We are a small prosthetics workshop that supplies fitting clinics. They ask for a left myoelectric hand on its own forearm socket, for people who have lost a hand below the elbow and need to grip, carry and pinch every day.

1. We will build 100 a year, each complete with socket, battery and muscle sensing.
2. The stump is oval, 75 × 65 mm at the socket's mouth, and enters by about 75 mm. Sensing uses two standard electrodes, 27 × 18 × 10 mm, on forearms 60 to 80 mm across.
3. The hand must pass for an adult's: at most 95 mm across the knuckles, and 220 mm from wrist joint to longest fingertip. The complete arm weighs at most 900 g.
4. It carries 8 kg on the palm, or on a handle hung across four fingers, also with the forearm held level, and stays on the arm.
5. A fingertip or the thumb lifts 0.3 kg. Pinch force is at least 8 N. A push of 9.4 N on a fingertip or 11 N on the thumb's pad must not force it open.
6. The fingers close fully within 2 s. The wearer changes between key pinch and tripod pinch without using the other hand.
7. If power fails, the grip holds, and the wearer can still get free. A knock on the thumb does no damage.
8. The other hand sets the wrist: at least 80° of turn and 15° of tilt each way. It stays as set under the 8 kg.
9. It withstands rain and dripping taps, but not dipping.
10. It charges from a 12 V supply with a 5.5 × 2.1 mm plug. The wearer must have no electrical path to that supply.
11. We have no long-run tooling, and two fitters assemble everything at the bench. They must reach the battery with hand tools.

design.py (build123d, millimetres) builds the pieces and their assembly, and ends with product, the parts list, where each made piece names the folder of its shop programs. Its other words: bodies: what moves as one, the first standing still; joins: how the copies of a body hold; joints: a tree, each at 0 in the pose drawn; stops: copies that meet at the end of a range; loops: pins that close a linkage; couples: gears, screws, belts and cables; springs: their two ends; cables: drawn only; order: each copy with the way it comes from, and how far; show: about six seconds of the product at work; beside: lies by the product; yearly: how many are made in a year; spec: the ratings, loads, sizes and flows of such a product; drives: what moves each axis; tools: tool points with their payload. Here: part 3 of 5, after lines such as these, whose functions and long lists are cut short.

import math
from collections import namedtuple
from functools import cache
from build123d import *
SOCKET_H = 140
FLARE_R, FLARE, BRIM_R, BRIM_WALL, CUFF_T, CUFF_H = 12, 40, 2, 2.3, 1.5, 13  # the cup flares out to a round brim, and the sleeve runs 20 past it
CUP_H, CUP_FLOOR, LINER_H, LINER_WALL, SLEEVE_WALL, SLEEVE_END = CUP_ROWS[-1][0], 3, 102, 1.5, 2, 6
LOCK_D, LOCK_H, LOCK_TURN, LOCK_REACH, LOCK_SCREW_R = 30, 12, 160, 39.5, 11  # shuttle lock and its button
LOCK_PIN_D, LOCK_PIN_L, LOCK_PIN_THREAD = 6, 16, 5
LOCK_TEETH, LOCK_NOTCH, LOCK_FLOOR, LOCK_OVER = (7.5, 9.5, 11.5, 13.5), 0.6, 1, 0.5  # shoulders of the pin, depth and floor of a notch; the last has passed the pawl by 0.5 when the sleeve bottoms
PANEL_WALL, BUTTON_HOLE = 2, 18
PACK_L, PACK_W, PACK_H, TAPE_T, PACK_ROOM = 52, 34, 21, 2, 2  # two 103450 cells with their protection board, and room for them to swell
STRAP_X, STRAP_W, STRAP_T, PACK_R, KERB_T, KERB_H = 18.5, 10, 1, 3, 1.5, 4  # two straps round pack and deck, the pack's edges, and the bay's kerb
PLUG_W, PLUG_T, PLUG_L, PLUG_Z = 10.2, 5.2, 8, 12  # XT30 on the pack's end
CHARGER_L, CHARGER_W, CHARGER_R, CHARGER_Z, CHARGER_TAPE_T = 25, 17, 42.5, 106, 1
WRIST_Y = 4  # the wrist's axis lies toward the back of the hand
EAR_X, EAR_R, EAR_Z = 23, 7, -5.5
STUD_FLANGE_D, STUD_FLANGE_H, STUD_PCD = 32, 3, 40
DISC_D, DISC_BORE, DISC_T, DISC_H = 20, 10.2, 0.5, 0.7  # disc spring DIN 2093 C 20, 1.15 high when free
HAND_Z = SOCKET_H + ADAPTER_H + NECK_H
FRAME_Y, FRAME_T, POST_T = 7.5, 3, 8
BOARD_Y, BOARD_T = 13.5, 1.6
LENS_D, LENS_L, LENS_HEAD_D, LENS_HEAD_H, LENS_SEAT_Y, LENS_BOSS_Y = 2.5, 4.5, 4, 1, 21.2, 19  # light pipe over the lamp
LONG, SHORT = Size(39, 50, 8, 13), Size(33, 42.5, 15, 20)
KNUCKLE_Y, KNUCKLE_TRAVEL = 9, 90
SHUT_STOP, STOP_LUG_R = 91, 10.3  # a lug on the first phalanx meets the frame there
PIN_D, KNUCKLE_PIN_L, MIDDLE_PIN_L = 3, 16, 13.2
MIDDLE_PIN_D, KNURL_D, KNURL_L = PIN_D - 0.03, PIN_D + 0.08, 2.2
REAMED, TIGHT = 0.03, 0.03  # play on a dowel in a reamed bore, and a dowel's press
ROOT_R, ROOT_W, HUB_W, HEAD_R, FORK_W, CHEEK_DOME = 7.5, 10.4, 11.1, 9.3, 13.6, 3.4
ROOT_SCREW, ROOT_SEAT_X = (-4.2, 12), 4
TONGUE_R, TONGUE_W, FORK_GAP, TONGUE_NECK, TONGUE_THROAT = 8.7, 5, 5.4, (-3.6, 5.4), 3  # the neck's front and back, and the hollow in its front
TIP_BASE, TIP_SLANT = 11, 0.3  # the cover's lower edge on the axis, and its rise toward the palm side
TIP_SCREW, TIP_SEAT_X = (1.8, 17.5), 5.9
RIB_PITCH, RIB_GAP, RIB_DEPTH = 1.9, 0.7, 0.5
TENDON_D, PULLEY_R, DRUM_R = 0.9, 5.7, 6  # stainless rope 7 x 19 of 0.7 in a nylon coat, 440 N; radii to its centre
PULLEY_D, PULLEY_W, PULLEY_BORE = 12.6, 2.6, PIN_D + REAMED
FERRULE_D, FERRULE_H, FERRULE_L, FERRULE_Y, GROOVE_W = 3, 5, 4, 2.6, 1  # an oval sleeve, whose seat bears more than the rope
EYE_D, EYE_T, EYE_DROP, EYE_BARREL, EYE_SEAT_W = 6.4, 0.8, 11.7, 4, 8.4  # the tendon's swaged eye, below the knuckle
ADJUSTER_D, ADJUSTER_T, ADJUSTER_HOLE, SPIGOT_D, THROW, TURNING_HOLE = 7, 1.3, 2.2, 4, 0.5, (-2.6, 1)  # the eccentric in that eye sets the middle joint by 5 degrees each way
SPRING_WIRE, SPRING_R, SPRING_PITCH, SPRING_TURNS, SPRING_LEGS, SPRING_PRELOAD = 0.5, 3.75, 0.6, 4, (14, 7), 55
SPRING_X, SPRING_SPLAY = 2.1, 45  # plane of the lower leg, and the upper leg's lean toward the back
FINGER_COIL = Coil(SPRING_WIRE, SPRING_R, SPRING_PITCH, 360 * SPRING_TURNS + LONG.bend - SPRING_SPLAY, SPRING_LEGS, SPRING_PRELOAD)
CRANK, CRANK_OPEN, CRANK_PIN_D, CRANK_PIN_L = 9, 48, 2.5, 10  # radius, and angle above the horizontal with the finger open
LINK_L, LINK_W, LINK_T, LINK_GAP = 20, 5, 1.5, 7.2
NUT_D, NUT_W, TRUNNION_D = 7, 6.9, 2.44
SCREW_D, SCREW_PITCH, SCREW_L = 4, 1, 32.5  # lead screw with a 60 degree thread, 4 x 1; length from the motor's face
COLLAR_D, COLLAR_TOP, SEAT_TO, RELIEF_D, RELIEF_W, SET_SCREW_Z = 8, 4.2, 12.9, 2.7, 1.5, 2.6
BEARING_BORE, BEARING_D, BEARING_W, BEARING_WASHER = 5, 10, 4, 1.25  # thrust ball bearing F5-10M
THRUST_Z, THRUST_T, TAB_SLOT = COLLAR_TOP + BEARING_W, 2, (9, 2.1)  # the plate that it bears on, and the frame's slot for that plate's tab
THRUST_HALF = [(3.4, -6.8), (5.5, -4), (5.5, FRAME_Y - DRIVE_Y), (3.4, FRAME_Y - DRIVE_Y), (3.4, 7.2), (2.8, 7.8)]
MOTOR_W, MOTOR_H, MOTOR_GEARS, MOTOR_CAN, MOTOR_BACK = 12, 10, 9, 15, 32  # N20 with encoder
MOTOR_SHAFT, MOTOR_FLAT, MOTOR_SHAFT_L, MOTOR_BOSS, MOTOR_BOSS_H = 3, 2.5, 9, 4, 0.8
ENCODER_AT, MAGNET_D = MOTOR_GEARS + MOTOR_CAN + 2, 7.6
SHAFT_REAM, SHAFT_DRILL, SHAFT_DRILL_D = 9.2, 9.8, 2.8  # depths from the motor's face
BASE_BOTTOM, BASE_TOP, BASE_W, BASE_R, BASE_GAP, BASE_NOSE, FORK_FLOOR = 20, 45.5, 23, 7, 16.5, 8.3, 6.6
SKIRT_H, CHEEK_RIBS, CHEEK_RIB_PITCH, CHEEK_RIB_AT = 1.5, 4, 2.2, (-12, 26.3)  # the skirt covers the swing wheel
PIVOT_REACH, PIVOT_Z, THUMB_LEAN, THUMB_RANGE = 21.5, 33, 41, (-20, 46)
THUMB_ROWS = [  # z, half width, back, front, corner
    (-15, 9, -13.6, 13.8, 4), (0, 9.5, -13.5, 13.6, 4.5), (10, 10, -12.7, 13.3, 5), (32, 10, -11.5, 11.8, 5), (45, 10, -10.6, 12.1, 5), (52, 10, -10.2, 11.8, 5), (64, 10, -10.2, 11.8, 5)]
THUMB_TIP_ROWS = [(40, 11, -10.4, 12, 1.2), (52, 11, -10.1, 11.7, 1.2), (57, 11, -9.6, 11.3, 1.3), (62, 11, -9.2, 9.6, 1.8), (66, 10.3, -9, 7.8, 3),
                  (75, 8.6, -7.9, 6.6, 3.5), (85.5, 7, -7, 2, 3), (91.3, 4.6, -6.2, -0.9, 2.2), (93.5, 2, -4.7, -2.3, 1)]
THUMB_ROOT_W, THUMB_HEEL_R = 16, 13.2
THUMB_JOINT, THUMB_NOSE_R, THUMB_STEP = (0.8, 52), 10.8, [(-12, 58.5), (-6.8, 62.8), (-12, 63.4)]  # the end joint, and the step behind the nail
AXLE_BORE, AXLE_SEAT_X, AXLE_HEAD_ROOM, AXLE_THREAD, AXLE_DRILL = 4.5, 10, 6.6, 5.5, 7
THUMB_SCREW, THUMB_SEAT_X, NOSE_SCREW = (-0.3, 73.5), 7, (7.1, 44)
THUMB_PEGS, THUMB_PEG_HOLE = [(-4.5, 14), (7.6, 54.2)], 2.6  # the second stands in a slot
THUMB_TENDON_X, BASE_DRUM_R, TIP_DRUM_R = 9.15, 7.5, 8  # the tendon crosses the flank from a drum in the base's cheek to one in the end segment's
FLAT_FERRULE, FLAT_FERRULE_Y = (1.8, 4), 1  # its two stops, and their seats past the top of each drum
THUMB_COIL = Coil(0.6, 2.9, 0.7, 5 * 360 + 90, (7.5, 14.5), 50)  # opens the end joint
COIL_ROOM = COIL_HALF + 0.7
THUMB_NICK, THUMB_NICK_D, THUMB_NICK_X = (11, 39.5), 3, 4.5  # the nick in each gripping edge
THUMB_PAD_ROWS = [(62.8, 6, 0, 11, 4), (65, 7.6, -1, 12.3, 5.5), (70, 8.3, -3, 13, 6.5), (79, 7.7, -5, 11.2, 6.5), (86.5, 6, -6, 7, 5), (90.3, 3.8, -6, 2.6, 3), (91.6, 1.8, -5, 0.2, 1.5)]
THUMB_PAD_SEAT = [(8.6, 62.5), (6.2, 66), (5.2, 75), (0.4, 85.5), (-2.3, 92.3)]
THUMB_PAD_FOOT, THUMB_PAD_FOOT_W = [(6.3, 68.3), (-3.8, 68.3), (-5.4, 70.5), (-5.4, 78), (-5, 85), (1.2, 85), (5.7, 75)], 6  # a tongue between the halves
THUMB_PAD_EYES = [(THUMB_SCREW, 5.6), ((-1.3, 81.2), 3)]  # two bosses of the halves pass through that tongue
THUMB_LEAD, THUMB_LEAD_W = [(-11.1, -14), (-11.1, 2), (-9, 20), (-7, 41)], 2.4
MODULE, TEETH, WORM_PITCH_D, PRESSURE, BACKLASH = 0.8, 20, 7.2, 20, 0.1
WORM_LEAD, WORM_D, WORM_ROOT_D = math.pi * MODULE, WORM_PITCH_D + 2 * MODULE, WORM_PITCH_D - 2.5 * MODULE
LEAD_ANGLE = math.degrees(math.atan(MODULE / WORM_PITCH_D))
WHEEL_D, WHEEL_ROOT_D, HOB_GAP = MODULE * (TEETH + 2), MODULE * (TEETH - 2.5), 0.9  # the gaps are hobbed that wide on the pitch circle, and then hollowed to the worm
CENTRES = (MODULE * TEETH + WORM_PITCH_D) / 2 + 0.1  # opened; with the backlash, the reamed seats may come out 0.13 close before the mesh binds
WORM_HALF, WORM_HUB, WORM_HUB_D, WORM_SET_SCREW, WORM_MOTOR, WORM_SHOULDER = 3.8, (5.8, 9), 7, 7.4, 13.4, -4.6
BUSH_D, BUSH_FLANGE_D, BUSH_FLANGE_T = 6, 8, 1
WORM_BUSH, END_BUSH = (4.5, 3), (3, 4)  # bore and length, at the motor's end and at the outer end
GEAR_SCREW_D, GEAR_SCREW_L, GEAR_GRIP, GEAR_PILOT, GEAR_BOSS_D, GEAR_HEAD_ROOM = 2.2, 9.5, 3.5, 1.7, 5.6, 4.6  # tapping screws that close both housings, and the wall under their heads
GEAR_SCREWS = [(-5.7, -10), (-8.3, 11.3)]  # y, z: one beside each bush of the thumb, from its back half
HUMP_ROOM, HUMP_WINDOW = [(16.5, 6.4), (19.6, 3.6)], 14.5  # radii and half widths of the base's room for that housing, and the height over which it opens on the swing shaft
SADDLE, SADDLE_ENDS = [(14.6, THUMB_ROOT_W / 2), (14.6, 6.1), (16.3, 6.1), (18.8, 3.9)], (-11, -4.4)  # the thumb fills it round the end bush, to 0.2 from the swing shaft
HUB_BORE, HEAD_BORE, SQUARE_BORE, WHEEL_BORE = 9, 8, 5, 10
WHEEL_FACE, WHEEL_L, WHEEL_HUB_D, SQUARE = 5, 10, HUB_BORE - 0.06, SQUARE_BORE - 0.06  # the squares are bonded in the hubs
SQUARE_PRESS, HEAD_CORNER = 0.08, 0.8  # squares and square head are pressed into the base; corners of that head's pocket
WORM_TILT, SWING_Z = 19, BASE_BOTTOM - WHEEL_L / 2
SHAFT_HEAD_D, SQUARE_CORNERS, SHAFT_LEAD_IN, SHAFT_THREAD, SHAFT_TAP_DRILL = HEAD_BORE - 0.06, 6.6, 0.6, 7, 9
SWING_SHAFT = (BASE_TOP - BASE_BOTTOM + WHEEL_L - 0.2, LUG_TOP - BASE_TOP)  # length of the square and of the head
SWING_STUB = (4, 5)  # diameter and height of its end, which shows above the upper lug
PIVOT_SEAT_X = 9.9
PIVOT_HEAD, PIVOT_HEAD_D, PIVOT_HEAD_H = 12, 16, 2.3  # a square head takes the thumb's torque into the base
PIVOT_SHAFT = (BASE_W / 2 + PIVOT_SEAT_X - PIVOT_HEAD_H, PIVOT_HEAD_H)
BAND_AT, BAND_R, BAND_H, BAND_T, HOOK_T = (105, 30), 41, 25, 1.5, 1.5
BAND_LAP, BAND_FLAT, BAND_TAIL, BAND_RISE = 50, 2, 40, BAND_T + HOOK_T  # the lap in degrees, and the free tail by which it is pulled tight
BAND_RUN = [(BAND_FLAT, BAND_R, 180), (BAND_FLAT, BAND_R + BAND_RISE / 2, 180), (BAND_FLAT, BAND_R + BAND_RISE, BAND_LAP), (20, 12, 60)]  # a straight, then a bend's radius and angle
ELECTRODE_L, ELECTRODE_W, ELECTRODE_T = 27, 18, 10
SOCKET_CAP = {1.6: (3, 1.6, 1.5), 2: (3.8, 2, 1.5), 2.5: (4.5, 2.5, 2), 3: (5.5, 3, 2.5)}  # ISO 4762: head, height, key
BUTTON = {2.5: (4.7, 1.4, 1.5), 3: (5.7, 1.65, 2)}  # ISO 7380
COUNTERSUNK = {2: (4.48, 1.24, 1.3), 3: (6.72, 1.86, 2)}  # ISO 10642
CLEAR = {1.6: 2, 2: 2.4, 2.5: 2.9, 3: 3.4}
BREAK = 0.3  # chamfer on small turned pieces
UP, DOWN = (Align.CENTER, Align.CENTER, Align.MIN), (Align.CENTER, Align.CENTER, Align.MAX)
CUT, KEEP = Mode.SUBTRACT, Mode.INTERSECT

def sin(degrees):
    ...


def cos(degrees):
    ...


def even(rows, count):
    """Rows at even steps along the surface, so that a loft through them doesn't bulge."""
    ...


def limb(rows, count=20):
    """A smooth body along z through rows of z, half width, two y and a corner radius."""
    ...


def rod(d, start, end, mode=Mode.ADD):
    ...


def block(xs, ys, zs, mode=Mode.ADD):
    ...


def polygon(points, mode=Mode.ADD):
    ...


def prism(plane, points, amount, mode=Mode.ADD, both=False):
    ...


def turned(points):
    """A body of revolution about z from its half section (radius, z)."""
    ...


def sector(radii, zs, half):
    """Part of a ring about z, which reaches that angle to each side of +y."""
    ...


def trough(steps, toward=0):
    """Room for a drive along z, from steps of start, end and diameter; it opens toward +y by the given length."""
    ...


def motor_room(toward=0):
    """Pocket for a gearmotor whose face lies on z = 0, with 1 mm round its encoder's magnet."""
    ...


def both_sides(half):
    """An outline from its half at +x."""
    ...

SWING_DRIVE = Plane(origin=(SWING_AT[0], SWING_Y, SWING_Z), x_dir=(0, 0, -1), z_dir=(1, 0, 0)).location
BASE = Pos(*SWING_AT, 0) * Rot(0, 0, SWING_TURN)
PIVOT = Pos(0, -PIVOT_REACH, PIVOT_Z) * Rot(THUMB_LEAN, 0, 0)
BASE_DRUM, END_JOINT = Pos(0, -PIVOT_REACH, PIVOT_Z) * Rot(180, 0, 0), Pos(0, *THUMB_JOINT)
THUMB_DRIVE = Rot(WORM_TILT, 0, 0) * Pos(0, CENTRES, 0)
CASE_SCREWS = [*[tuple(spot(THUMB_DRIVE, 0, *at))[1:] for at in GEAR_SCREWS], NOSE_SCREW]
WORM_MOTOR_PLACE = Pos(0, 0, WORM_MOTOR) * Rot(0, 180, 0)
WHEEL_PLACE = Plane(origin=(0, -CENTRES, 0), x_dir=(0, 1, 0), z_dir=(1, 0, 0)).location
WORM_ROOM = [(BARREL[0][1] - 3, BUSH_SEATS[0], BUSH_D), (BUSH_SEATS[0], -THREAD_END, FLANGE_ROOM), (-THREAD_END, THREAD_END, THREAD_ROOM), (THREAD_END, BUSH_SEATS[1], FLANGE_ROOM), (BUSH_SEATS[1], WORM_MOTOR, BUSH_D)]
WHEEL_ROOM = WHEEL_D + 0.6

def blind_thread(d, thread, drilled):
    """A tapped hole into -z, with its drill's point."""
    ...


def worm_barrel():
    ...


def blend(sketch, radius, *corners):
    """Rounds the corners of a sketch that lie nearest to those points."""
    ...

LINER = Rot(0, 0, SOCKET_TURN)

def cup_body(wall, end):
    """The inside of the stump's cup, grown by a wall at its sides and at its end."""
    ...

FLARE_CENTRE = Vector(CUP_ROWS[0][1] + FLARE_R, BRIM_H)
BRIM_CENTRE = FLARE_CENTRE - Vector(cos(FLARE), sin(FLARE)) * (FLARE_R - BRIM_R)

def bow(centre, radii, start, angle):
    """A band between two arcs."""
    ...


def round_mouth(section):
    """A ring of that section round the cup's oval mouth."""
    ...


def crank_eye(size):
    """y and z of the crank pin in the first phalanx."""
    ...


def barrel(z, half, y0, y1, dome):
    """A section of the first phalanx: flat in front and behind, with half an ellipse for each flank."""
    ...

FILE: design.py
def first_phalanx(size):
    length, root, fork = size.first, ROOT_W / 2, FORK_W / 2
    crank = crank_eye(size)
    rows = [(-9, root, -8.2, 7.8, 0.8), (0, root, -8.2, 7.8, 0.8), (11, root, -8.4, 8.2, 1.3), (length - 10, fork - 0.3, -8.9, 9, CHEEK_DOME - 0.4), (length, fork, -HEAD_R, HEAD_R, CHEEK_DOME)]
    with BuildPart() as phalanx:
        add(Solid.make_loft([barrel(*row) for row in even(rows, 9)]))
        with BuildSketch(Plane.YZ):  # round root
            Circle(ROOT_R)
            polygon([(-ROOT_R, 0), (ROOT_R, 0), (HEAD_R + 0.3, 12), (HEAD_R + 0.3, length + 1), (-HEAD_R - 0.3, length + 1), (-HEAD_R - 0.3, 8)])
        extrude(amount=10, both=True, mode=KEEP)
        revolve(Face(barrel(*rows[-1])).split(Plane.ZX), Axis((0, 0, length), (1, 0, 0)), 180)  # domed cheeks
        rod(6.2, (-root + 1, *crank), (root - 1, *crank))
        with BuildSketch(Plane.YZ):  # the lug of the shut stop
            with Locations(Rot(0, 0, size.back - SHUT_STOP)):
                polygon([(FRAME_Y - KNUCKLE_Y, -4), (FRAME_Y - KNUCKLE_Y, -STOP_LUG_R), (-3.5, -STOP_LUG_R), (-6.5, -8), (-5, -4)])
        extrude(amount=LINK_GAP / 2 - 0.2, both=True)
        for s in (-1, 1):  # room for the drag links
            with BuildSketch(Plane.YZ.offset(s * (LINK_GAP / 2 - 0.2))):
                with Locations(crank):
                    Circle(LINK_W / 2 + 0.8)
                polygon([(crank[0] + 3, crank[1]), (-2.7, 0), (0, -10), (-14, -10), (-14, crank[1] + 5), (crank[0], crank[1] + 3.2)])
            extrude(amount=s * 4, mode=CUT)
        rod(5.2, (-HUB_W / 2, 0, 0), (HUB_W / 2, 0, 0))
        with BuildSketch(Plane.YZ):  # room for the pulley
            Circle(PULLEY_D / 2 + 0.4)
            polygon([(-11, -10), (12, -10), (12, PULLEY_D / 2 + 0.4), (0, PULLEY_D / 2 + 0.4), (0, 0)])
        extrude(amount=PULLEY_W / 2 + 0.2, both=True, mode=CUT)
        with BuildSketch(Plane.YZ.shift_origin((0, 0, length))):  # fork: its floor follows the tongue
            Circle(TONGUE_R + 0.5)
            polygon([(-12, -11), (0, -TONGUE_R - 0.5), (0, -5.5), (12, -5.5), (12, 12), (-12, 12)])
        extrude(amount=FORK_GAP / 2, both=True, mode=CUT)
        prism(Plane.YZ, [(0, 4), (PULLEY_R, 4), (PULLEY_R, length - 5), (-DRUM_R, length - 5), (-DRUM_R, 13), (0, 9)], PULLEY_W / 2 + 0.2, CUT, both=True)  # the tendon crosses this hollow
        block((SPRING_X - 0.9, SPRING_X + 0.69), (SPRING_R - 1.2, SPRING_R + SPRING_WIRE / 2), (length - SPRING_LEGS[0] - 1, length - 5), CUT)  # for the spring's leg
        rod(PIN_D + REAMED, (-10, 0, 0), (10, 0, 0), CUT)
        rod(CRANK_PIN_D + REAMED, (-10, *crank), (10, *crank), CUT)
        rod(PIN_D, (-10, 0, length), (10, 0, length), CUT)
    return phalanx.part


def make_first_phalanx():
    return first_phalanx(LONG)


def make_short_first_phalanx():
    with BuildPart() as phalanx:
        add(first_phalanx(SHORT))
        rod(3.5, (ROOT_SEAT_X, *ROOT_SCREW), (10, *ROOT_SCREW), CUT)
        rod(1.3, (ROOT_SEAT_X, *ROOT_SCREW), (ROOT_SEAT_X - 5.6, *ROOT_SCREW), CUT)
    return phalanx.part


@cache
def tip_body(size, inset=0):
    """The fingertip's outside, or a body that lies inside it."""
    top = size.outer
    rows = [(6, 7, -7.4, 7.9, 4.5), (17, 7.1, -7.8, 7.7, 5), (top - 21, 6.9, -7, 7, 5.3), (top - 11, 6.6, -8, 5.3, 5.3), (top - 5, 5.7, -7.2, 3.6, 4.8), (top - 1.6, 4, -5.6, 1.7, 3.4), (top, 1.6, -3.4, -0.6, 1.3)]
    if inset:
        rows = [(z - inset * (k == 0) - inset * 0.6 * (k > 3), half - inset, y0 + inset, y1 - inset, max(r - inset, 1)) for k, (z, half, y0, y1, r) in enumerate(rows[:-1])]
    return limb(rows, 16)


@cache
def tip_core(size):
    top = size.outer
    return limb([(6, 5.1, -5.4, 5.9, 2.6), (top - 20, 4.8, -5.1, 4.7, 3), (top - 11, 4.3, -5, 3, 3), (top - 6, 3.4, -4.4, 1.4, 2.6), (top - 4, 1.6, -3, -0.2, 1.2)], 12)


def above_tip_base(lift=0):
    return [(-12, TIP_BASE + lift + 12 * TIP_SLANT), (12, TIP_BASE + lift - 12 * TIP_SLANT), (12, 70), (-12, 70)]


def outer_phalanx(size):
    half, floor, (throat, nape) = TONGUE_W / 2, SPRING_X - SPRING_TURNS * SPRING_PITCH - 0.65, TONGUE_NECK
    with BuildPart() as phalanx:
        add(tip_core(size))
        prism(Plane.YZ, above_tip_base(), 10, KEEP, both=True)
        with BuildSketch(Plane.YZ) as tongue:
            Circle(TONGUE_R)
            polygon([(throat, 0), (nape, 0), (nape, TIP_BASE), (throat - 1.4, TIP_BASE + 2), (throat, TIP_BASE)])
            blend(tongue, TONGUE_THROAT, (throat, TONGUE_R - 1), (throat, TIP_BASE))
        extrude(amount=half, both=True)
        with BuildPart(mode=CUT):  # tendon groove with a round floor
            with BuildSketch(Plane.XZ):
                with Locations((0, DRUM_R - TENDON_D / 2 + 2)):
                    SlotOverall(4, GROOVE_W, rotation=90)
            revolve(axis=Axis.X, revolution_arc=200)
            block((-GROOVE_W / 2, GROOVE_W / 2), (-9, FERRULE_Y), (DRUM_R - TENDON_D / 2, DRUM_R + GROOVE_W))
        block((-half, half), (FERRULE_Y, 9), (DRUM_R - FERRULE_D / 2 - 0.05, DRUM_R + FERRULE_D / 2 + 0.05), CUT)  # the tendon's ferrule lies here
        with BuildSketch(Plane.YZ.offset(floor)):  # spring pocket and the groove of its upper leg
            Circle(SPRING_R + 0.6)
            with Locations(Rot(0, 0, LONG.bend - size.bend - SPRING_SPLAY)):
                polygon([(SPRING_R - 0.9, 0), (SPRING_R + SPRING_WIRE / 2, 0), (SPRING_R + SPRING_WIRE / 2, TONGUE_R), (SPRING_R - 0.9, TONGUE_R)])
            Circle(SPRING_R - 0.95, mode=CUT)
        extrude(amount=half - floor, mode=CUT)
        with BuildSketch(Plane.YZ.offset(SPRING_X - 0.55)):  # the lower leg sweeps here
            polygon([(SPRING_R + 0.5, 0), (SPRING_R + 0.5, -10), (-10, -10), (-10, 0)])
            Circle(SPRING_R - 0.95, mode=CUT)
        extrude(amount=2, mode=CUT)
        rod(PIN_D + REAMED, (-10, 0, 0), (10, 0, 0), CUT)
        rod(1.3, (8, *TIP_SCREW), (0.2, *TIP_SCREW), CUT)
    return phalanx.part


def make_outer_phalanx():
    return outer_phalanx(LONG)


def make_short_outer_phalanx():
    return outer_phalanx(SHORT)


def ribbed_tip(size):
    """The fingertip before it is hollowed."""
    with BuildPart() as grooves:
        with Locations(*[(0, -7, TIP_BASE + 4 + k * RIB_PITCH) for k in range(int((size.outer - TIP_BASE - 7) / RIB_PITCH) + 1)]):
            Box(20, 8.5, RIB_GAP)
        add(tip_body(size, RIB_DEPTH), mode=CUT)
    with BuildPart() as tip:
        add(tip_body(size))
        prism(Plane.YZ, above_tip_base(), 10, KEEP, both=True)
        add(grooves.part, mode=CUT)
        rod(3.5, (TIP_SEAT_X, *TIP_SCREW), (9, *TIP_SCREW), CUT)
        rod(1.9, (3, *TIP_SCREW), (9, *TIP_SCREW), CUT)
    return tip.part


def fingertip(size):
    with BuildPart() as tip:
        add(ribbed_tip(size))
        add(tip_core(size), mode=CUT)
    return tip.part


def make_fingertip():
    return fingertip(LONG)


def make_short_fingertip():
    return fingertip(SHORT)


def spring_path(c):
    """Lower leg, coil about z, upper leg."""
    with BuildLine() as path:
        coil, count = Edge.make_helix(c.pitch, c.pitch * c.wrap / 360, c.r, lefthand=True), math.ceil(c.wrap / 180)
        Line(coil @ 0 + Vector(0, c.legs[0]), coil @ 0)
        for k in range(count):
            add(coil.trim(k / count, (k + 1) / count))
        Line(coil @ 1, coil @ 1 - Vector(sin(c.wrap), cos(c.wrap)) * c.legs[1])
    return Wire(path.edges())


def torsion_spring(c):
    path = spring_path(c)
    with BuildPart() as spring:
        with BuildSketch(Plane(origin=path @ 0, z_dir=path % 0)):
            Circle(c.wire / 2)
        sweep(path=path)
    return spring.part


def make_return_spring():
    return torsion_spring(FINGER_COIL)


def make_tendon_pulley():
    """It stands still with the tendon's end; the rope only wraps it."""
    with BuildPart() as pulley:
        with BuildSketch(Plane.XZ):
            polygon([(PULLEY_BORE / 2, -PULLEY_W / 2), (PULLEY_D / 2, -PULLEY_W / 2), (PULLEY_D / 2, PULLEY_W / 2), (PULLEY_BORE / 2, PULLEY_W / 2)])
            with Locations((PULLEY_R - TENDON_D / 2 + 1.5, 0)):
                SlotOverall(3, GROOVE_W, mode=CUT)
        revolve(axis=Axis.Z)
    return pulley.part


def make_tendon_adjuster():
    """An eccentric in the tendon's eye: it is turned by a pin in its small hole, and clamped by its screw."""
    with BuildPart() as adjuster:
        add(turned([(0, 0.1 - EYE_T), (SPIGOT_D / 2, 0.1 - EYE_T), (SPIGOT_D / 2, 0), (ADJUSTER_D / 2, 0), (ADJUSTER_D / 2, ADJUSTER_T - BREAK), (ADJUSTER_D / 2 - BREAK, ADJUSTER_T), (0, ADJUSTER_T)]))
        with Locations((THROW, 0, ADJUSTER_T)):
            CounterSinkHole(ADJUSTER_HOLE / 2, COUNTERSUNK[2][0] / 2, 3, 90)
        with Locations((TURNING_HOLE[0], 0, ADJUSTER_T)):
            Hole(TURNING_HOLE[1] / 2, 3)
    return adjuster.part


MIDDLE_PIN_PROFILE = [(MIDDLE_PIN_D / 2 - BREAK, MIDDLE_PIN_L), (MIDDLE_PIN_D / 2, MIDDLE_PIN_L - BREAK), (MIDDLE_PIN_D / 2, KNURL_L + 0.2), (KNURL_D / 2, KNURL_L), (KNURL_D / 2, 0)]


def make_middle_pin():
    """Its knurled end holds in one cheek of the fork."""
    return turned([(0, MIDDLE_PIN_L), *MIDDLE_PIN_PROFILE, (0, 0)])  # the knurl is drawn as a plain land


def make_drag_link():
    with BuildPart() as link:
        with BuildSketch():
            with Locations((LINK_L / 2, 0)):
                SlotCenterToCenter(LINK_L, LINK_W)
            Circle((CRANK_PIN_D - TIGHT) / 2, mode=CUT)
            with Locations((LINK_L, 0)):
                Circle(CRANK_PIN_D / 2, mode=CUT)
        extrude(amount=LINK_T)
    return link.part


NUT_END = LINK_GAP / 2 + LINK_T - 0.1
NUT_PROFILE = [(TRUNNION_D / 2 - 0.2, NUT_END), (TRUNNION_D / 2, NUT_END - 0.2), (TRUNNION_D / 2, NUT_W / 2), (NUT_D / 2 - BREAK, NUT_W / 2), (NUT_D / 2, NUT_W / 2 - BREAK)]


def make_drive_nut():
    """A barrel with a trunnion at each end, tapped across."""
    half = [(0, NUT_END), *NUT_PROFILE]
    with BuildPart() as part:
        add(turned(half + [(r, -z) for r, z in half[::-1]]))
        rod(SCREW_D, (-NUT_D, 0, 0), (NUT_D, 0, 0), CUT)
    return part.part


def shaft_bore():
    """Reamed seat for the motor's shaft, from the motor's face along +z."""
    r = SHAFT_DRILL_D / 2
    return turned([(0, 0), (MOTOR_SHAFT / 2, 0), (MOTOR_SHAFT / 2, SHAFT_REAM), (r, SHAFT_REAM), (r, SHAFT_DRILL), (0, SHAFT_DRILL)])


SEAT_R = (BEARING_BORE - REAMED) / 2
LEAD_SCREW_PROFILE = [(COLLAR_D / 2 - 0.3, 1), (COLLAR_D / 2, 1.3), (COLLAR_D / 2, COLLAR_TOP), (SEAT_R, COLLAR_TOP), (SEAT_R, SEAT_TO - 0.2), (SEAT_R - 0.2, SEAT_TO),
                      (RELIEF_D / 2, SEAT_TO), (RELIEF_D / 2, SEAT_TO + RELIEF_W), (SCREW_D / 2, SEAT_TO + RELIEF_W), (SCREW_D / 2, SCREW_L - 0.5), (SCREW_D / 2 - 0.5, SCREW_L)]


def make_thrust_plate():
    """Backs the thrust bearing, and is the screw's journal bearing; its tab locates the drive in the frame."""
    with BuildPart() as plate:
        with BuildSketch():
            polygon(both_sides(THRUST_HALF))
            Circle(BEARING_BORE / 2, mode=CUT)
        extrude(amount=THRUST_T)
    return plate.part


def make_lead_screw():
    with BuildPart() as screw:
        add(turned([(0, 1), *LEAD_SCREW_PROFILE, (0, SCREW_L)]))
        add(shaft_bore(), mode=CUT)
        rod(2, (0, 0, SET_SCREW_Z), (0, COLLAR_D, SET_SCREW_Z), CUT)
    return screw.part


# ---- Thumb

WORM_END, WORM_TOP = WORM_SHOULDER - END_BUSH[1], WORM_MOTOR - 1
WORM_GAP = WORM_LEAD / 2 - 2.5 * MODULE * math.tan(math.radians(PRESSURE))  # width of the groove at its root
WORM_NECK_R, (WORM_JOURNAL_R, END_JOURNAL_R) = WORM_ROOT_D / 2 - 0.05, [(bore - REAMED) / 2 for bore, _ in (WORM_BUSH, END_BUSH)]
WORM_PROFILE = [(END_JOURNAL_R - 0.3, WORM_END), (END_JOURNAL_R, WORM_END + 0.3), (END_JOURNAL_R, WORM_SHOULDER), (WORM_NECK_R, WORM_SHOULDER), (WORM_NECK_R, -WORM_HALF),
                (WORM_D / 2, -WORM_HALF), (WORM_D / 2, WORM_HALF), (WORM_NECK_R, WORM_HALF), (WORM_NECK_R, WORM_HUB[0]), (WORM_HUB_D / 2, WORM_HUB[0]), (WORM_HUB_D / 2, WORM_HUB[1]),
                (WORM_JOURNAL_R, WORM_HUB[1]), (WORM_JOURNAL_R, WORM_TOP - 0.3), (WORM_JOURNAL_R - 0.3, WORM_TOP)]


def bush_profile(bore, length):
    return [(BUSH_D / 2 - 0.2, length), (BUSH_D / 2, length - 0.2), (BUSH_D / 2, BUSH_FLANGE_T), (BUSH_FLANGE_D / 2, BUSH_FLANGE_T), (BUSH_FLANGE_D / 2, 0), (bore / 2 + 0.2, 0), (bore / 2, 0.2), (bore / 2, length)]


def make_worm_bush():
    """Its flange takes the worm's thrust toward the motor."""
    return turned(bush_profile(*WORM_BUSH))


def make_end_bush():
    """Its flange takes the worm's thrust in a pinch."""
    return turned(bush_profile(*END_BUSH))


def make_worm():
    """Single start, right-handed; a groove lies at +y in the plane z = 0."""
    root, tip = WORM_ROOT_D / 2, WORM_D / 2 + 0.1
    wide = WORM_GAP / 2 + (tip - root) * math.tan(math.radians(PRESSURE))
    with BuildPart() as groove:
        with BuildSketch(Plane.XZ):
            polygon([(root, -WORM_GAP / 2), (tip, -wide), (tip, wide), (root, WORM_GAP / 2)])
        sweep(path=Edge.make_helix(WORM_LEAD, WORM_LEAD, root), is_frenet=True)
    with BuildPart() as thread:
        Cylinder(WORM_D / 2, 2 * WORM_HALF)
        for k in range(-2, 2):
            add(Pos(0, 0, k * WORM_LEAD) * Rot(0, 0, 90) * groove.part, mode=CUT)
    with BuildPart() as worm:
        add(turned([(0, WORM_END), *WORM_PROFILE[:5], (0, -WORM_HALF)]))
        add(thread.part)
        add(turned([(0, WORM_HALF), *WORM_PROFILE[7:], (0, WORM_TOP)]))
        add(WORM_MOTOR_PLACE * shaft_bore(), mode=CUT)
        rod(2, (0, 0, WORM_SET_SCREW), (0, WORM_D, WORM_SET_SCREW), CUT)
    return worm.part


def hobbed_angle(side, r, z):
    """Angle of the straight gap's flank at that radius, that far from the wheel's middle plane."""
    pitch = MODULE * TEETH / 2
    involute = lambda at: math.tan(a := math.acos(min(pitch * cos(PRESSURE) / at, 1))) - a
    return math.degrees(side * (HOB_GAP / 2 / pitch - involute(pitch) + involute(r)) + z * math.tan(math.radians(LEAD_ANGLE)) / pitch)


def worm_touch(side, above, z):
    """Radius and angle at which the worm's flank, that far above the pitch line, touches the wheel as both turn."""
    pitch, slant, climb = MODULE * TEETH / 2, math.tan(math.radians(PRESSURE)), MODULE / 2
    x = pitch + above
    h, r = CENTRES - x, math.hypot(CENTRES - x, z)
    along = side * (WORM_LEAD / 4 + BACKLASH / 2 - (r - WORM_PITCH_D / 2) * slant) + climb * math.atan(z / h)
    y = -above / (side * slant * h / r + climb * z / r ** 2)
    return math.hypot(x, y), math.degrees(math.atan(y / x) + (along - y) / pitch)


def tooth_gap(z):
    """Outline of the gap at +x in that plane: the room that the worm sweeps, or the hobbed gap where that is wider."""
    flanks = []
    for side in (1, -1):
        swept = [worm_touch(side, MODULE * share, z) for share in (-0.6, -0.2, 0.2, 0.6, 1)]
        swept.insert(0, (WHEEL_ROOT_D / 2, swept[0][1] - side * 0.7))
        flanks.append([Vector(r, 0, z).rotate(Axis.Z, side * max(side * angle, side * hobbed_angle(side, r, z))) for r, angle in swept])
    left, right = flanks
    return Wire([Edge.make_line(*right[:2]), Edge.make_spline(right[1:]), Edge.make_line(right[-1], left[-1]), Edge.make_spline(left[:0:-1]), Edge.make_line(left[1], left[0]), Edge.make_line(left[0], right[0])])


def make_worm_wheel():
    """A throated rim, which sits on its hub by a slip ring; a gap lies at +x in the plane z = 0."""
    gap = Solid.make_loft([tooth_gap(k * (WHEEL_FACE + 0.2) / 8) for k in range(-4, 5)])
    with BuildPart() as wheel:
        add(make_ring(WHEEL_BORE, WHEEL_D, -WHEEL_FACE / 2, WHEEL_FACE / 2))
        with PolarLocations(0, TEETH):
            add(gap, mode=CUT)
    return wheel.part


def make_wheel_hub():
    """Keyed on the square shaft; its ends are the joint's journals."""
    r, end = WHEEL_HUB_D / 2, WHEEL_L / 2
    with BuildPart() as hub:
        add(turned([(0, -end), (r - BREAK, -end), (r, BREAK - end), (r, end - BREAK), (r - BREAK, end), (0, end)]))
        Box(SQUARE_BORE, SQUARE_BORE, WHEEL_L, mode=CUT)
    return hub.part


def square_shaft(length, head, head_d):
    """A square under a round head at z = 0, tapped M3 in its end."""
    r = SQUARE_CORNERS / 2
    with BuildPart() as shaft:
        add(turned([(0, -length), (r - SHAFT_LEAD_IN, -length), (r, SHAFT_LEAD_IN - length), (r, 0), (0, 0)]))
        Box(SQUARE, SQUARE, length, align=DOWN, mode=KEEP)
        add(turned([(0, 0), (head_d / 2, 0), (head_d / 2, head - BREAK), (head_d / 2 - BREAK, head), (0, head)]))
        add(Pos(0, 0, -length) * Rot(180, 0, 0) * blind_thread(3, SHAFT_THREAD, SHAFT_TAP_DRILL), mode=CUT)
    return shaft.part


def make_swing_shaft():
    r, top = SWING_STUB[0] / 2, SWING_SHAFT[1] + SWING_STUB[1]
    with BuildPart() as shaft:
        add(square_shaft(*SWING_SHAFT, SHAFT_HEAD_D))
        add(turned([(0, 1), (r, 1), (r, top - BREAK), (r - BREAK, top), (0, top)]))
    return shaft.part


def make_pivot_shaft():
    with BuildPart() as shaft:
        add(square_shaft(*PIVOT_SHAFT, PIVOT_HEAD_D))
        Box(PIVOT_HEAD, PIVOT_HEAD, 3 * BASE_W, mode=KEEP)
    return shaft.part


def about_pivot(rows):
    """A body of revolution about x, from rows of radius and half width."""
    half = [(0, rows[0][1]), *rows]
    return Rot(0, 90, 0) * turned(half + [(r, -w) for r, w in half[::-1]])


def tendon_seat(r):
    """Room in the inner face of a cheek, which leaves a drum about x: the tendon comes up at +y, and its stop lies past the top."""
    half, outer = FLAT_FERRULE[1] / 2 + 0.1, r + TENDON_D / 2 + 0.2
    with BuildPart() as room:
        with BuildSketch(Plane.YZ.offset(BASE_GAP / 2)):
            Circle(outer)
            Rectangle(outer + 1, outer + 1, align=Align.MIN, mode=KEEP)
            polygon([(0, -16), (16, -16), (16, 6), (0, 6)])
            Circle(r - TENDON_D / 2, mode=CUT)
            polygon([(0, r - TENDON_D / 2), (0, outer), (-FLAT_FERRULE_Y, outer), (-FLAT_FERRULE_Y, r - TENDON_D / 2)])
        extrude(amount=THUMB_TENDON_X + GROOVE_W / 2 + 0.05 - BASE_GAP / 2)
        block((BASE_GAP / 2, THUMB_TENDON_X + FLAT_FERRULE[0] / 2), (-FLAT_FERRULE_Y - FERRULE_L - 0.2, -FLAT_FERRULE_Y), (r - half, r + half))
    return room.part


def make_thumb_base():
    w, nose, lean = BASE_W / 2, -PIVOT_REACH - BASE_NOSE, 21.7
    square, head = SQUARE - SQUARE_PRESS, PIVOT_HEAD - SQUARE_PRESS
    with BuildPart() as base:
        with BuildSketch(Plane.XY.offset(BASE_BOTTOM)) as plan:
            with BuildLine():
                arc = CenterArc((0, 0), BASE_R, lean, 180 - 2 * lean)
                FilletPolyline(arc @ 1, (-w, -10), (-w, nose - 1), (w, nose - 1), (w, -10), arc @ 0, radius=5)
            make_face()
            polygon([(-w, -20), (w, -20), (w, nose - 1), (-w, nose - 1)])
        extrude(amount=BASE_TOP - BASE_BOTTOM, dir=(0, 0, 1))
        with BuildPart(mode=KEEP) as cheeks:
            with BuildSketch(Plane.YZ) as side:
                polygon([(nose, BASE_BOTTOM), (10, BASE_BOTTOM), (10, BASE_TOP), (nose, BASE_TOP)])
                fillet(side.vertices().group_by(Axis.X)[0], 9)
            extrude(amount=w, both=True)
            chamfer(cheeks.edges().filter_by(Plane.YZ), 1.2)
        block((-BASE_GAP / 2, BASE_GAP / 2), (-40, -FORK_FLOOR), (0, 60), CUT)  # fork
        with Locations((0, 0, BASE_BOTTOM)):
            Cylinder(WHEEL_ROOM / 2 - 0.4, SKIRT_H, align=UP)
        with BuildPart(mode=CUT):  # the thumb's worm housing swings here
            add(Pos(0, -PIVOT_REACH, PIVOT_Z) * about_pivot(HUMP_ROOM))
            block((-w, w), (-40, 0), (PIVOT_Z - 8.5, 60), KEEP)
        Box(square, square, 120, mode=CUT)
        with Locations((0, -square / 2, PIVOT_Z)):
            Box(square, square, HUMP_WINDOW, mode=CUT)
        with Locations((0, 0, BASE_TOP)):  # lead-in
            CounterSinkHole(square / 2 - 0.1, SQUARE_CORNERS / 2 + 0.5, 2, 90)
        with Locations((0, -PIVOT_REACH, PIVOT_Z)):
            Box(40, square, square, mode=CUT)
        add(BASE_DRUM * tendon_seat(BASE_DRUM_R), mode=CUT)
        rod(7.6, (PIVOT_SEAT_X, -PIVOT_REACH, PIVOT_Z), (20, -PIVOT_REACH, PIVOT_Z), CUT)
        for depth, grow in ((0, BREAK), (BREAK, 0), (PIVOT_HEAD_H, 0)):  # the head's pocket, with a lead-in
            with BuildSketch(Plane.YZ.offset(depth - w)):
                with Locations((-PIVOT_REACH, PIVOT_Z)):
                    RectangleRounded(head + 2 * grow, head + 2 * grow, HEAD_CORNER + grow)
        loft(ruled=True, mode=CUT)
        with BuildSketch(Plane.YZ.offset(w - 0.6)):  # ribs on the cheek
            with Locations(CHEEK_RIB_AT):
                with GridLocations(0, CHEEK_RIB_PITCH, 1, CHEEK_RIBS):
                    SlotOverall(5.5, 1)
        extrude(amount=1, mode=CUT)
    return base.part


@cache
def pad_tongue():
    with BuildPart() as tongue:
        prism(Plane.YZ, THUMB_PAD_FOOT, THUMB_PAD_FOOT_W / 2, both=True)
        for at, d in THUMB_PAD_EYES:
            rod(d, (-10, *at), (10, *at), CUT)
    return tongue.part


def over_pad_seat():
    return [*THUMB_PAD_SEAT, (20, 99), (20, THUMB_PAD_SEAT[0][1])]


@cache
def thumb_body():
    """Both halves of the first segment as one, with the room for the drive."""
    (jy, jz), c = THUMB_JOINT, THUMB_COIL
    with BuildPart() as saddle:
        add(Pos(0, -CENTRES, 0) * about_pivot(SADDLE))
        block((-10, 10), (-CENTRES / 2, 10), SADDLE_ENDS, KEEP)
    with BuildPart() as thumb:
        add(limb(THUMB_ROWS, 18))
        with BuildSketch(Plane.YZ):  # round heel and round nose, between flat flanks
            Circle(THUMB_HEEL_R)
            with Locations(THUMB_JOINT):
                Circle(THUMB_NOSE_R)
            polygon([(-THUMB_HEEL_R, 0), (-16, 12), (jy - THUMB_NOSE_R, jz), (jy + THUMB_NOSE_R, jz), (16, 12), (THUMB_HEEL_R, 0)])
        extrude(amount=THUMB_ROOT_W / 2, both=True, mode=KEEP)
        with Locations(THUMB_DRIVE):  # the hump above the base
            add(worm_barrel())
            add(saddle.part)
            rod(GEAR_BOSS_D, (-GEAR_GRIP, *GEAR_SCREWS[0]), (THUMB_ROOT_W / 2, *GEAR_SCREWS[0]))
        for s in (-1, 1):
            rod(THUMB_NICK_D, (s * THUMB_NICK_X, *THUMB_NICK), (s * 12, *THUMB_NICK), CUT)
        with BuildSketch(Plane.YZ.shift_origin((0, jy, jz))):  # the spring's coil, its lower leg, and the sweep of its upper leg
            Circle(c.r + 0.8)
            polygon([(0, -c.r - c.wire / 2), (c.legs[0] + 0.6, -c.r - c.wire / 2), (c.legs[0] + 0.6, 0.9 - c.r), (0, 0.9 - c.r)])
            polygon([(-c.r - 0.5, -1), (-8, 12), (9, 12), (-1, 1.3)])
        extrude(amount=COIL_ROOM, both=True, mode=CUT)
        rod(AXLE_BORE, (-12, jy, jz), (12, jy, jz), CUT)
        with Locations(THUMB_DRIVE):
            add(trough(WORM_ROOM), mode=CUT)
        with Locations(THUMB_DRIVE * WORM_MOTOR_PLACE):
            add(motor_room(), mode=CUT)
        for d, w in ((WHEEL_ROOM, WHEEL_FACE + 0.4), (HUB_BORE, WHEEL_L + 0.3), (7.5, 30)):
            rod(d, (-w / 2, 0, 0), (w / 2, 0, 0), CUT)
        prism(Plane.YZ, [*[(y - THUMB_LEAD_W / 2, z) for y, z in THUMB_LEAD], (-3, 42), (-3, 34), *[(y + THUMB_LEAD_W / 2, z) for y, z in THUMB_LEAD[2::-1]]], 1.6, CUT, both=True)  # way for the lead
    return thumb.part


def make_thumb_front():
    near, far = (Vector(at) for at in THUMB_PEGS)
    with BuildPart() as half:
        add(thumb_body())
        block((0, 20), (-30, 30), (-30, 110), KEEP)
        with BuildSketch(Plane.YZ):
            with Locations(near):
                Circle(THUMB_PEG_HOLE / 2)
            with Locations(far):
                SlotOverall(THUMB_PEG_HOLE + 1, THUMB_PEG_HOLE, rotation=Vector(1, 0).get_angle(far - near))
        extrude(amount=THUMB_PEG_HOLE, mode=CUT)
        for at in CASE_SCREWS:
            rod(GEAR_PILOT, (0, *at), (GEAR_SCREW_L - GEAR_GRIP + 0.6, *at), CUT)
    return half.part


def make_thumb_back():
    with BuildPart() as half:
        add(thumb_body())
        block((-20, 0), (-30, 30), (-30, 110), KEEP)
        for at in CASE_SCREWS:
            rod(CLEAR[2], (0, *at), (-12, *at), CUT)
            rod(GEAR_HEAD_ROOM, (-GEAR_GRIP, *at), (-12, *at), CUT)
        with Locations(THUMB_DRIVE):
            y, z = GEAR_SCREWS[0]
            block((-12, -GEAR_GRIP), (y - GEAR_HEAD_ROOM / 2, y + GEAR_HEAD_ROOM / 2), (z - GEAR_BOSS_D, z), CUT)
        for at in THUMB_PEGS:
            with Locations(Pos(0, *at) * Rot(0, 90, 0)):
                add(turned([(0, 0), (1.2, 0), (1.2, 1.7), (0.8, 2.2), (0, 2.2)]))
    return half.part

@cache
def thumb_tip_body():
    """Both halves of the end segment as one: a fork over the first segment's nose."""
    (jy, jz), c, w, nape = THUMB_JOINT, THUMB_COIL, THUMB_TIP_ROWS[0][1], THUMB_STEP[1][1] - THUMB_JOINT[1]
    with BuildPart() as rim:  # the round, bevelled ends of the cheeks
        add(END_JOINT * about_pivot([(THUMB_NOSE_R - 1.3, w + 0.5), (THUMB_NOSE_R, w - 0.8)]))
        prism(Plane.YZ, [(jy - 8.5, jz - 2), (jy + 8.5, jz - 2), (16, jz + 8), (16, 100), (-16, 100), (-16, jz + 8)], w + 1, both=True)
    with BuildPart() as tip:
        add(limb(THUMB_TIP_ROWS, 22))
        add(rim.part, mode=KEEP)
        with BuildSketch(Plane.YZ.shift_origin((0, jy, jz))):
            Circle(THUMB_NOSE_R + 0.4)
            polygon([(-16, -16), (16, -16), (16, 8), (0, 8), (0, nape), (-16, nape)])
        extrude(amount=BASE_GAP / 2, both=True, mode=CUT)
        prism(Plane.YZ, THUMB_STEP, 12, CUT, both=True)
        prism(Plane.YZ, over_pad_seat(), 12, CUT, both=True)
        add(pad_tongue(), mode=CUT)
        with Locations(END_JOINT):
            block((-COIL_ROOM, COIL_ROOM), (-c.r - c.wire / 2, 0.9 - c.r), (0, c.legs[1] + 0.6), CUT)  # for the spring's upper leg
            add(tendon_seat(TIP_DRUM_R), mode=CUT)
            for s in (-1, 1):
                rod(AXLE_BORE, (0, 0, 0), (s * 12, 0, 0), CUT)
                rod(AXLE_HEAD_ROOM, (s * AXLE_SEAT_X, 0, 0), (s * 12, 0, 0), CUT)
    return tip.part


def make_thumb_tip_front():
    with BuildPart() as half:
        add(thumb_tip_body())
        block((0, 20), (-30, 30), (-30, 110), KEEP)
        rod(CLEAR[2.5], (0, *THUMB_SCREW), (12, *THUMB_SCREW), CUT)
        rod(5.6, (THUMB_SEAT_X, *THUMB_SCREW), (12, *THUMB_SCREW), CUT)
    return half.part


def make_thumb_tip_back():
    with BuildPart() as half:
        add(thumb_tip_body())
        block((-20, 0), (-30, 30), (-30, 110), KEEP)
        rod(3.5, (0, *THUMB_SCREW), (-6, *THUMB_SCREW), CUT)
    return half.part


def make_thumb_axle():
    """Tapped at both ends; its screws and washers keep the end segment's cheeks from spreading."""
    r, end = (AXLE_BORE - REAMED) / 2, AXLE_SEAT_X
    with BuildPart() as axle:
        add(turned([(0, -end), (r - BREAK, -end), (r, BREAK - end), (r, end - BREAK), (r - BREAK, end), (0, end)]))
        for turn in (0, 180):
            add(Rot(turn, 0, 0) * Pos(0, 0, end) * blind_thread(2.5, AXLE_THREAD, AXLE_DRILL), mode=CUT)
    return axle.part


def make_thumb_spring():
    return torsion_spring(THUMB_COIL)


def make_thumb_pad():
    with BuildPart() as pad:
        add(limb(THUMB_PAD_ROWS, 14))
        prism(Plane.YZ, over_pad_seat(), 12, KEEP, both=True)
        add(pad_tongue())
    return pad.part


# ---- Bought parts

def screw(d, length, head, key, deep):
    """A shank toward -z under a head of the given half section, with a hexagon socket."""
    with BuildPart() as part:
        add(turned([(0, -length), (0.38 * d, -length), (d / 2, 0.12 * d - length), *head, (0, head[-1][1])]))
        with BuildSketch(Plane.XY.offset(head[-1][1])):
            RegularPolygon(key / 2, 6, major_radius=False)
        extrude(amount=-deep, mode=CUT)
    return part.part


def make_cap_screw(d, length):
    head, h, key = SOCKET_CAP[d]
    return screw(d, length, [(d / 2, 0), (head / 2, 0), (head / 2, 0.9 * h), (head / 2 - 0.08 * d, h)], key, 0.55 * h)


def make_button_screw(d, length):
    head, h, key = BUTTON[d]
    return screw(d, length, [(d / 2, 0), (head / 2, 0), (head / 2, 0.15 * h), (0.455 * head, 0.4 * h), (0.35 * head, 0.75 * h), (0.22 * head, h)], key, 0.6 * h)


def make_countersunk_screw(d, length):
    head, h, key = COUNTERSUNK[d]
    return screw(d, length, [(d / 2, -h), (head / 2, 0)], key, 0.7 * h)


def make_set_screw(d, length):
    return screw(d, length, [(d / 2, 0)], 0.47 * d, 0.39 * length)


def make_tapping_screw(d, length):
    with BuildPart() as part:
        add(turned([(0, -length), (0.1 * d, -length), (d / 2, 0.8 * d - length), (d / 2, 0), (0.95 * d, 0), (0.95 * d, 0.48 * d), (0.64 * d, 0.83 * d), (0, 0.83 * d)]))
        with BuildSketch(Plane.XY.offset(0.83 * d)):
            Rectangle(d, 0.22 * d)
            Rectangle(0.22 * d, d)
        extrude(amount=-0.44 * d, mode=CUT)
    return part.part


def make_ring(bore, outside, z0, z1):
    return turned([(bore / 2, z0), (outside / 2, z0), (outside / 2, z1), (bore / 2, z1)])


def make_insert(d, length):
    return make_ring(d, d + 1, -length, 0)


def make_dowel(d, length):
    c = d / 10
    return turned([(0, 0), (d / 2 - c, 0), (d / 2, c), (d / 2, length - c), (d / 2 - c, length), (0, length)])


def make_inner_ring():
    """The thrust bearing's shaft washer, with the balls in their cage."""
    r0, r1 = BEARING_BORE / 2, BEARING_D / 2 - 0.1
    return turned([(r0, 0), (r1, 0), (r1, BEARING_WASHER), (r1 - 0.4, BEARING_WASHER), (r1 - 0.4, BEARING_W - BEARING_WASHER), (r0 + 0.4, BEARING_W - BEARING_WASHER), (r0 + 0.4, BEARING_WASHER), (r0, BEARING_WASHER)])


def make_outer_ring():
    """The thrust bearing's housing washer."""
    return make_ring(BEARING_BORE + 0.2, BEARING_D, BEARING_W - BEARING_WASHER, BEARING_W)


def make_ferrule(thickness, width):
    with BuildPart() as ferrule:
        with BuildSketch():
            SlotOverall(width, thickness)
            Circle(TENDON_D / 2 + 0.05, mode=CUT)
        extrude(amount=FERRULE_L)
    return ferrule.part


def make_slip_ring():
    return make_ring(WHEEL_HUB_D - 2 * TIGHT, WHEEL_BORE + 2 * TIGHT, -WHEEL_FACE / 2, WHEEL_FACE / 2)  # its waves are drawn as a plain wall


def make_disc_spring():
    return turned([(DISC_D / 2, 0), (DISC_D / 2, DISC_T), (DISC_BORE / 2, DISC_H), (DISC_BORE / 2, DISC_H - DISC_T)])


def make_tendon_eye():
    """The rope leaves its barrel toward -y."""
    r = EYE_D / 2
    with BuildPart() as eye:
        add(make_ring(SPIGOT_D + 0.1, EYE_D, 0, EYE_T))
        block((-0.9, 0.9), (-r - 1, 0.5 - r), (0, EYE_T))
        rod(2, (0, -r - 0.2, EYE_T / 2), (0, -r - EYE_BARREL, EYE_T / 2))
        rod(TENDON_D + 0.1, (0, -r - 1, EYE_T / 2), (0, -r - EYE_BARREL, EYE_T / 2), CUT)
    return eye.part


def make_locking_sleeve():
    """Rolled on the stump, it holds by suction and friction; it is drawn as the cup shapes it, with its thinner end turned back over the brim."""
    with BuildSketch() as cuff:
        add(bow(FLARE_CENTRE, (FLARE_R, FLARE_R + CUFF_T), 180, FLARE))
        add(bow(BRIM_CENTRE, (BRIM_R, BRIM_R + CUFF_T), 180 + FLARE, 180 - FLARE))
        with Locations(BRIM_CENTRE + Vector(BRIM_R, 0)):
            Rectangle(CUFF_T, CUFF_H, align=Align.MIN)
    with BuildPart() as sleeve:
        add(cup_body(0, 0))
        add(cup_body(-SLEEVE_WALL, -SLEEVE_END), mode=CUT)
        add(round_mouth(cuff.sketch))  # the wall's taper is drawn as a step
        rod(LOCK_PIN_D, (0, 0, CUP_H - LOCK_PIN_THREAD - 0.5), (0, 0, CUP_H), CUT)
    return sleeve.part


def make_lock_pin():
    r = LOCK_PIN_D / 2
    notches = [point for z in LOCK_TEETH for point in ((r, z - LOCK_FLOOR - LOCK_NOTCH), (r - LOCK_NOTCH, z - LOCK_FLOOR), (r - LOCK_NOTCH, z), (r, z))]
    return turned([(0, -LOCK_PIN_THREAD), (r, -LOCK_PIN_THREAD), (r, 0), (r + 1.8, 0), (r, 1.8), *notches, (r, LOCK_PIN_L - 2), (r - 1.5, LOCK_PIN_L), (0, LOCK_PIN_L)])


def make_shuttle_lock():
    """Its sprung steel pawl lies near the entry, so every notch of the pin passes it; the button pushes it aside."""
    r, shoulder = LOCK_PIN_D / 2 - LOCK_NOTCH, LOCK_TEETH[0] - CUP_FLOOR
    ramp = shoulder - LOCK_FLOOR
    with BuildPart() as lock:
        add(make_ring(LOCK_PIN_D + 0.2, LOCK_D, 0, LOCK_H))
        with Locations(Rot(0, 0, 90)):
            add(sector((r, r + 2), (ramp - LOCK_NOTCH, shoulder - LOCK_OVER), 60))
        add(turned([(0, ramp - LOCK_NOTCH), (r + LOCK_NOTCH, ramp - LOCK_NOTCH), (0, ramp + r)]), mode=CUT)  # the pawl's lead-in
        for d, x0, x1 in ((9, LOCK_D / 2 - 2, LOCK_D / 2 + 5), (4, LOCK_D / 2, LOCK_REACH - 1), (11, LOCK_REACH - 3, LOCK_REACH)):
            rod(d, (x0, 0, LOCK_H / 2), (x1, 0, LOCK_H / 2))
        for y in (-LOCK_SCREW_R, LOCK_SCREW_R):
            rod(3, (0, y, 0), (0, y, 7), CUT)
    return lock.part


def make_charger():
    with BuildPart() as charger:
        Box(CHARGER_W, CHARGER_L, 1.2, align=UP)
        with Locations((2.5, -4, 0)):
            Box(7, 7, 4.4, align=UP)  # coil
        with Locations((-3, 4, 0)):
            Box(4, 5, 2.6, align=UP)  # controller
    return charger.part


def make_battery_plug():
    with BuildPart() as plug:
        Box(PLUG_T, PLUG_L, PLUG_W)
        with Locations((0, PLUG_L / 2 + 2.5, 0)):
            Box(PLUG_T - 1.6 + 2 * TIGHT, 5, PLUG_W - 1.6)
    return plug.part


def make_gearmotor():
    end = -MOTOR_GEARS - MOTOR_CAN
    with BuildPart() as motor:
        Box(MOTOR_W, MOTOR_H, 1.5, align=DOWN)
        with Locations((0, 0, 1 - MOTOR_GEARS)):
            Box(MOTOR_W, MOTOR_H, 1, align=DOWN)
        with Locations((MOTOR_W / 2 - 1.1, 1.1 - MOTOR_H / 2, -0.5), (1.1 - MOTOR_W / 2, MOTOR_H / 2 - 1.1, -0.5)):
            Cylinder(1, MOTOR_GEARS - 1, align=DOWN)  # posts between the plates
        with Locations((-1.8, -1.8, 0.8 - MOTOR_GEARS)):
            Cylinder(2.9, 3.2, align=UP)  # a middle gear
        Cylinder(MOTOR_BOSS / 2, MOTOR_BOSS_H, align=UP)
        Cylinder(MOTOR_SHAFT / 2 + 0.03, 4, mode=CUT)
        with BuildSketch(Plane.XY.offset(-MOTOR_GEARS)):
            Circle(MOTOR_W / 2)
            Rectangle(MOTOR_W + 1, MOTOR_H, mode=KEEP)
        extrude(amount=-MOTOR_CAN)
        with Locations((0, 0, end)):
            Cylinder(2.5, 1, align=DOWN)
        with Locations((-4, 0, end), (4, 0, end)):
            Box(0.4, 1.8, 3, align=DOWN)  # terminals
        with Locations((0, 0, -ENCODER_AT)):
            Box(MOTOR_W, MOTOR_H, 1, align=DOWN)  # encoder board
            Cylinder(0.5, 4, align=DOWN)
        with Locations((0, 0, -MOTOR_BACK)):
            Cylinder(MAGNET_D / 2, 3, align=UP)  # encoder magnet
    return motor.part


def make_gearmotor_shaft():
    with BuildPart() as shaft:
        rod(MOTOR_SHAFT, (0, 0, -4.5), (0, 0, MOTOR_SHAFT_L))
        block((-2, 2), (MOTOR_FLAT - MOTOR_SHAFT / 2, 2), (MOTOR_BOSS_H + 0.2, MOTOR_SHAFT_L), CUT)
        rod(7, (0, 0, -4.5), (0, 0, -1.7))  # last gear
    return shaft.part


def make_battery():
    with BuildPart() as pack:
        Box(PACK_L, PACK_W, PACK_H, align=UP)
        fillet(pack.edges().filter_by(Axis.X), PACK_R)
        with Locations(((PACK_L + PLUG_T) / 2, PLUG_L / 2, PLUG_Z)):  # keyed socket
            Box(PLUG_T, PLUG_L, PLUG_W)
        with Locations(((PACK_L + PLUG_T) / 2, 2.5, PLUG_Z)):
            Box(PLUG_T - 1.6, 5, PLUG_W - 1.6, mode=CUT)
    return pack.part


def make_battery_strap():
    """Closed round the pack, its tape and the deck; z = 0 is the pack's underside."""
    with BuildPart() as strap:  # its lap is left out
        with BuildSketch(Plane.YZ) as loop:
            polygon(both_sides([(PACK_W / 2, -TAPE_T - LINER_WALL), (PACK_W / 2, PACK_H)]))
            held = fillet(loop.vertices().group_by(Axis.Y)[-1], PACK_R)
            offset(amount=STRAP_T)
            add(held, mode=CUT)
        extrude(amount=STRAP_W / 2, both=True)
    return strap.part


def make_lamp_lens():
    r, head = LENS_D / 2, LENS_HEAD_D / 2
    return turned([(0, -LENS_L), (r - BREAK, -LENS_L), (r, BREAK - LENS_L), (r, 0), (head, 0), (head, LENS_HEAD_H - BREAK), (head - BREAK, LENS_HEAD_H), (0, LENS_HEAD_H)])


def make_tape(length, width, thickness):
    with BuildPart() as tape:
        Box(length, width, thickness, align=UP)
    return tape.part


def make_switch():
    with BuildPart() as switch:
        Box(21, 15, 2, align=UP)
        Box(19, 12.7, 11, align=DOWN)
        for s in (-1, 1):  # latches
            prism(Plane.XZ, [(s * 9.4, -PANEL_WALL), (s * 10.2, -PANEL_WALL), (s * 9.4, -8)], 2.5, both=True)
        prism(Plane.XZ, [(-8.3, 2), (8.3, 2), (8.3, 5.1), (0, 3.1), (-8.3, 3.1)], 5, both=True)
        with Locations(*[(x, y, -11) for x in (-7, 0, 7) for y in (-3.2, 3.2)]):
            Box(0.6, 3.7, 5, align=DOWN)
    return switch.part


def make_charging_socket():
    return turned([(0, -13), (3.25, -13), (3.25, -8), (4, -8), (4, 0), (5, 0), (5, 2), (2.8, 2), (2.8, -7), (1, -7), (1, 1), (0, 1)])


def make_thin_nut(d, flats, height):
    r, corner = flats / 2, flats / 2 / cos(30) + 0.1
    with BuildPart() as part:
        with BuildSketch():
            RegularPolygon(r, 6, major_radius=False)
            Circle(d / 2, mode=CUT)
        extrude(amount=height)
        add(turned([(0, 0), (r, 0), (corner, d / 10), (corner, height - d / 10), (r, height), (0, height)]), mode=KEEP)
    return part.part


def make_hook_tape():
    with BuildPart() as tape:
        extrude(bow((0, 0), (BAND_R + BAND_T, BAND_R + BAND_RISE), -90, BAND_LAP), amount=BAND_H, dir=(0, 0, 1))
    return tape.part


def make_electrode():
    with BuildPart() as electrode:
        with BuildSketch() as case:
            with Locations((1, 0)):
                Rectangle(ELECTRODE_T + 2, ELECTRODE_W)
            with Locations(Location((ELECTRODE_T / 2 - BAND_R, 0), 180)):
                Circle(BAND_R, mode=KEEP)
            fillet(case.vertices(), 2)
        extrude(amount=ELECTRODE_L)
        with Locations(*[(-ELECTRODE_T / 2, 0, z) for z in (5.5, 13.5, 21.5)]):
            Box(3, 11, 4.5)  # skin contacts
    return electrode.part


# ---- Assembly

HAND = Pos(0, 0, HAND_Z)
WRIST = Pos(0, WRIST_Y, HAND_Z)
HINGE = WRIST * Pos(0, 0, EAR_Z)
STUD = Pos(0, WRIST_Y, SOCKET_H)
THUMB_BASE = HAND * BASE
THUMB = THUMB_BASE * PIVOT
THUMB_END = THUMB * END_JOINT
WORMS = [HAND * SWING_DRIVE, THUMB * THUMB_DRIVE]
BOARD = HAND * Plane(origin=(0, BOARD_Y, 0), x_dir=(-1, 0, 0), z_dir=(0, 1, 0)).location
PACK = LINER * Pos(0, 0, LINER_H + TAPE_T)
BAND = Pos(*BAND_AT, 0) * Rot(0, 0, 45)
ELECTRODES = [BAND * Pos(*centre) * Rot(0, 0, a) * Pos(r - ELECTRODE_T / 2, 0, 0) for centre, r, a in (((-BAND_FLAT, -BAND_RISE / 2), BAND_RUN[1][1], 180), ((0, 0), BAND_R, 0))]
FROM_FRONT, FROM_BACK, FROM_RIGHT, FROM_LEFT, FROM_BELOW = Rot(90, 0, 0), Rot(-90, 0, 0), Rot(0, 90, 0), Rot(0, -90, 0), Rot(180, 0, 0)
SPRING_SEAT = Plane(origin=(SPRING_X, 0, 0), x_dir=(0, 1, 0), z_dir=(-1, 0, 0)).location
STUD_SCREWS = [STUD * Rot(0, 0, 45 + 90 * k) * Pos(STUD_PCD / 2, 0, 0) for k in range(4)]
SWING_END = THUMB_BASE * Pos(0, 0, BASE_BOTTOM - WHEEL_L) * FROM_BELOW
PIVOT_END = THUMB * Pos(PIVOT_SEAT_X, 0, 0) * FROM_RIGHT
PIVOT_AXIS = THUMB_BASE * Pos(0, -PIVOT_REACH, PIVOT_Z) * FROM_LEFT
WHEELS, HUBS = [w * WHEEL_PLACE for w in WORMS], [THUMB_BASE * Pos(0, 0, SWING_Z), PIVOT_AXIS]
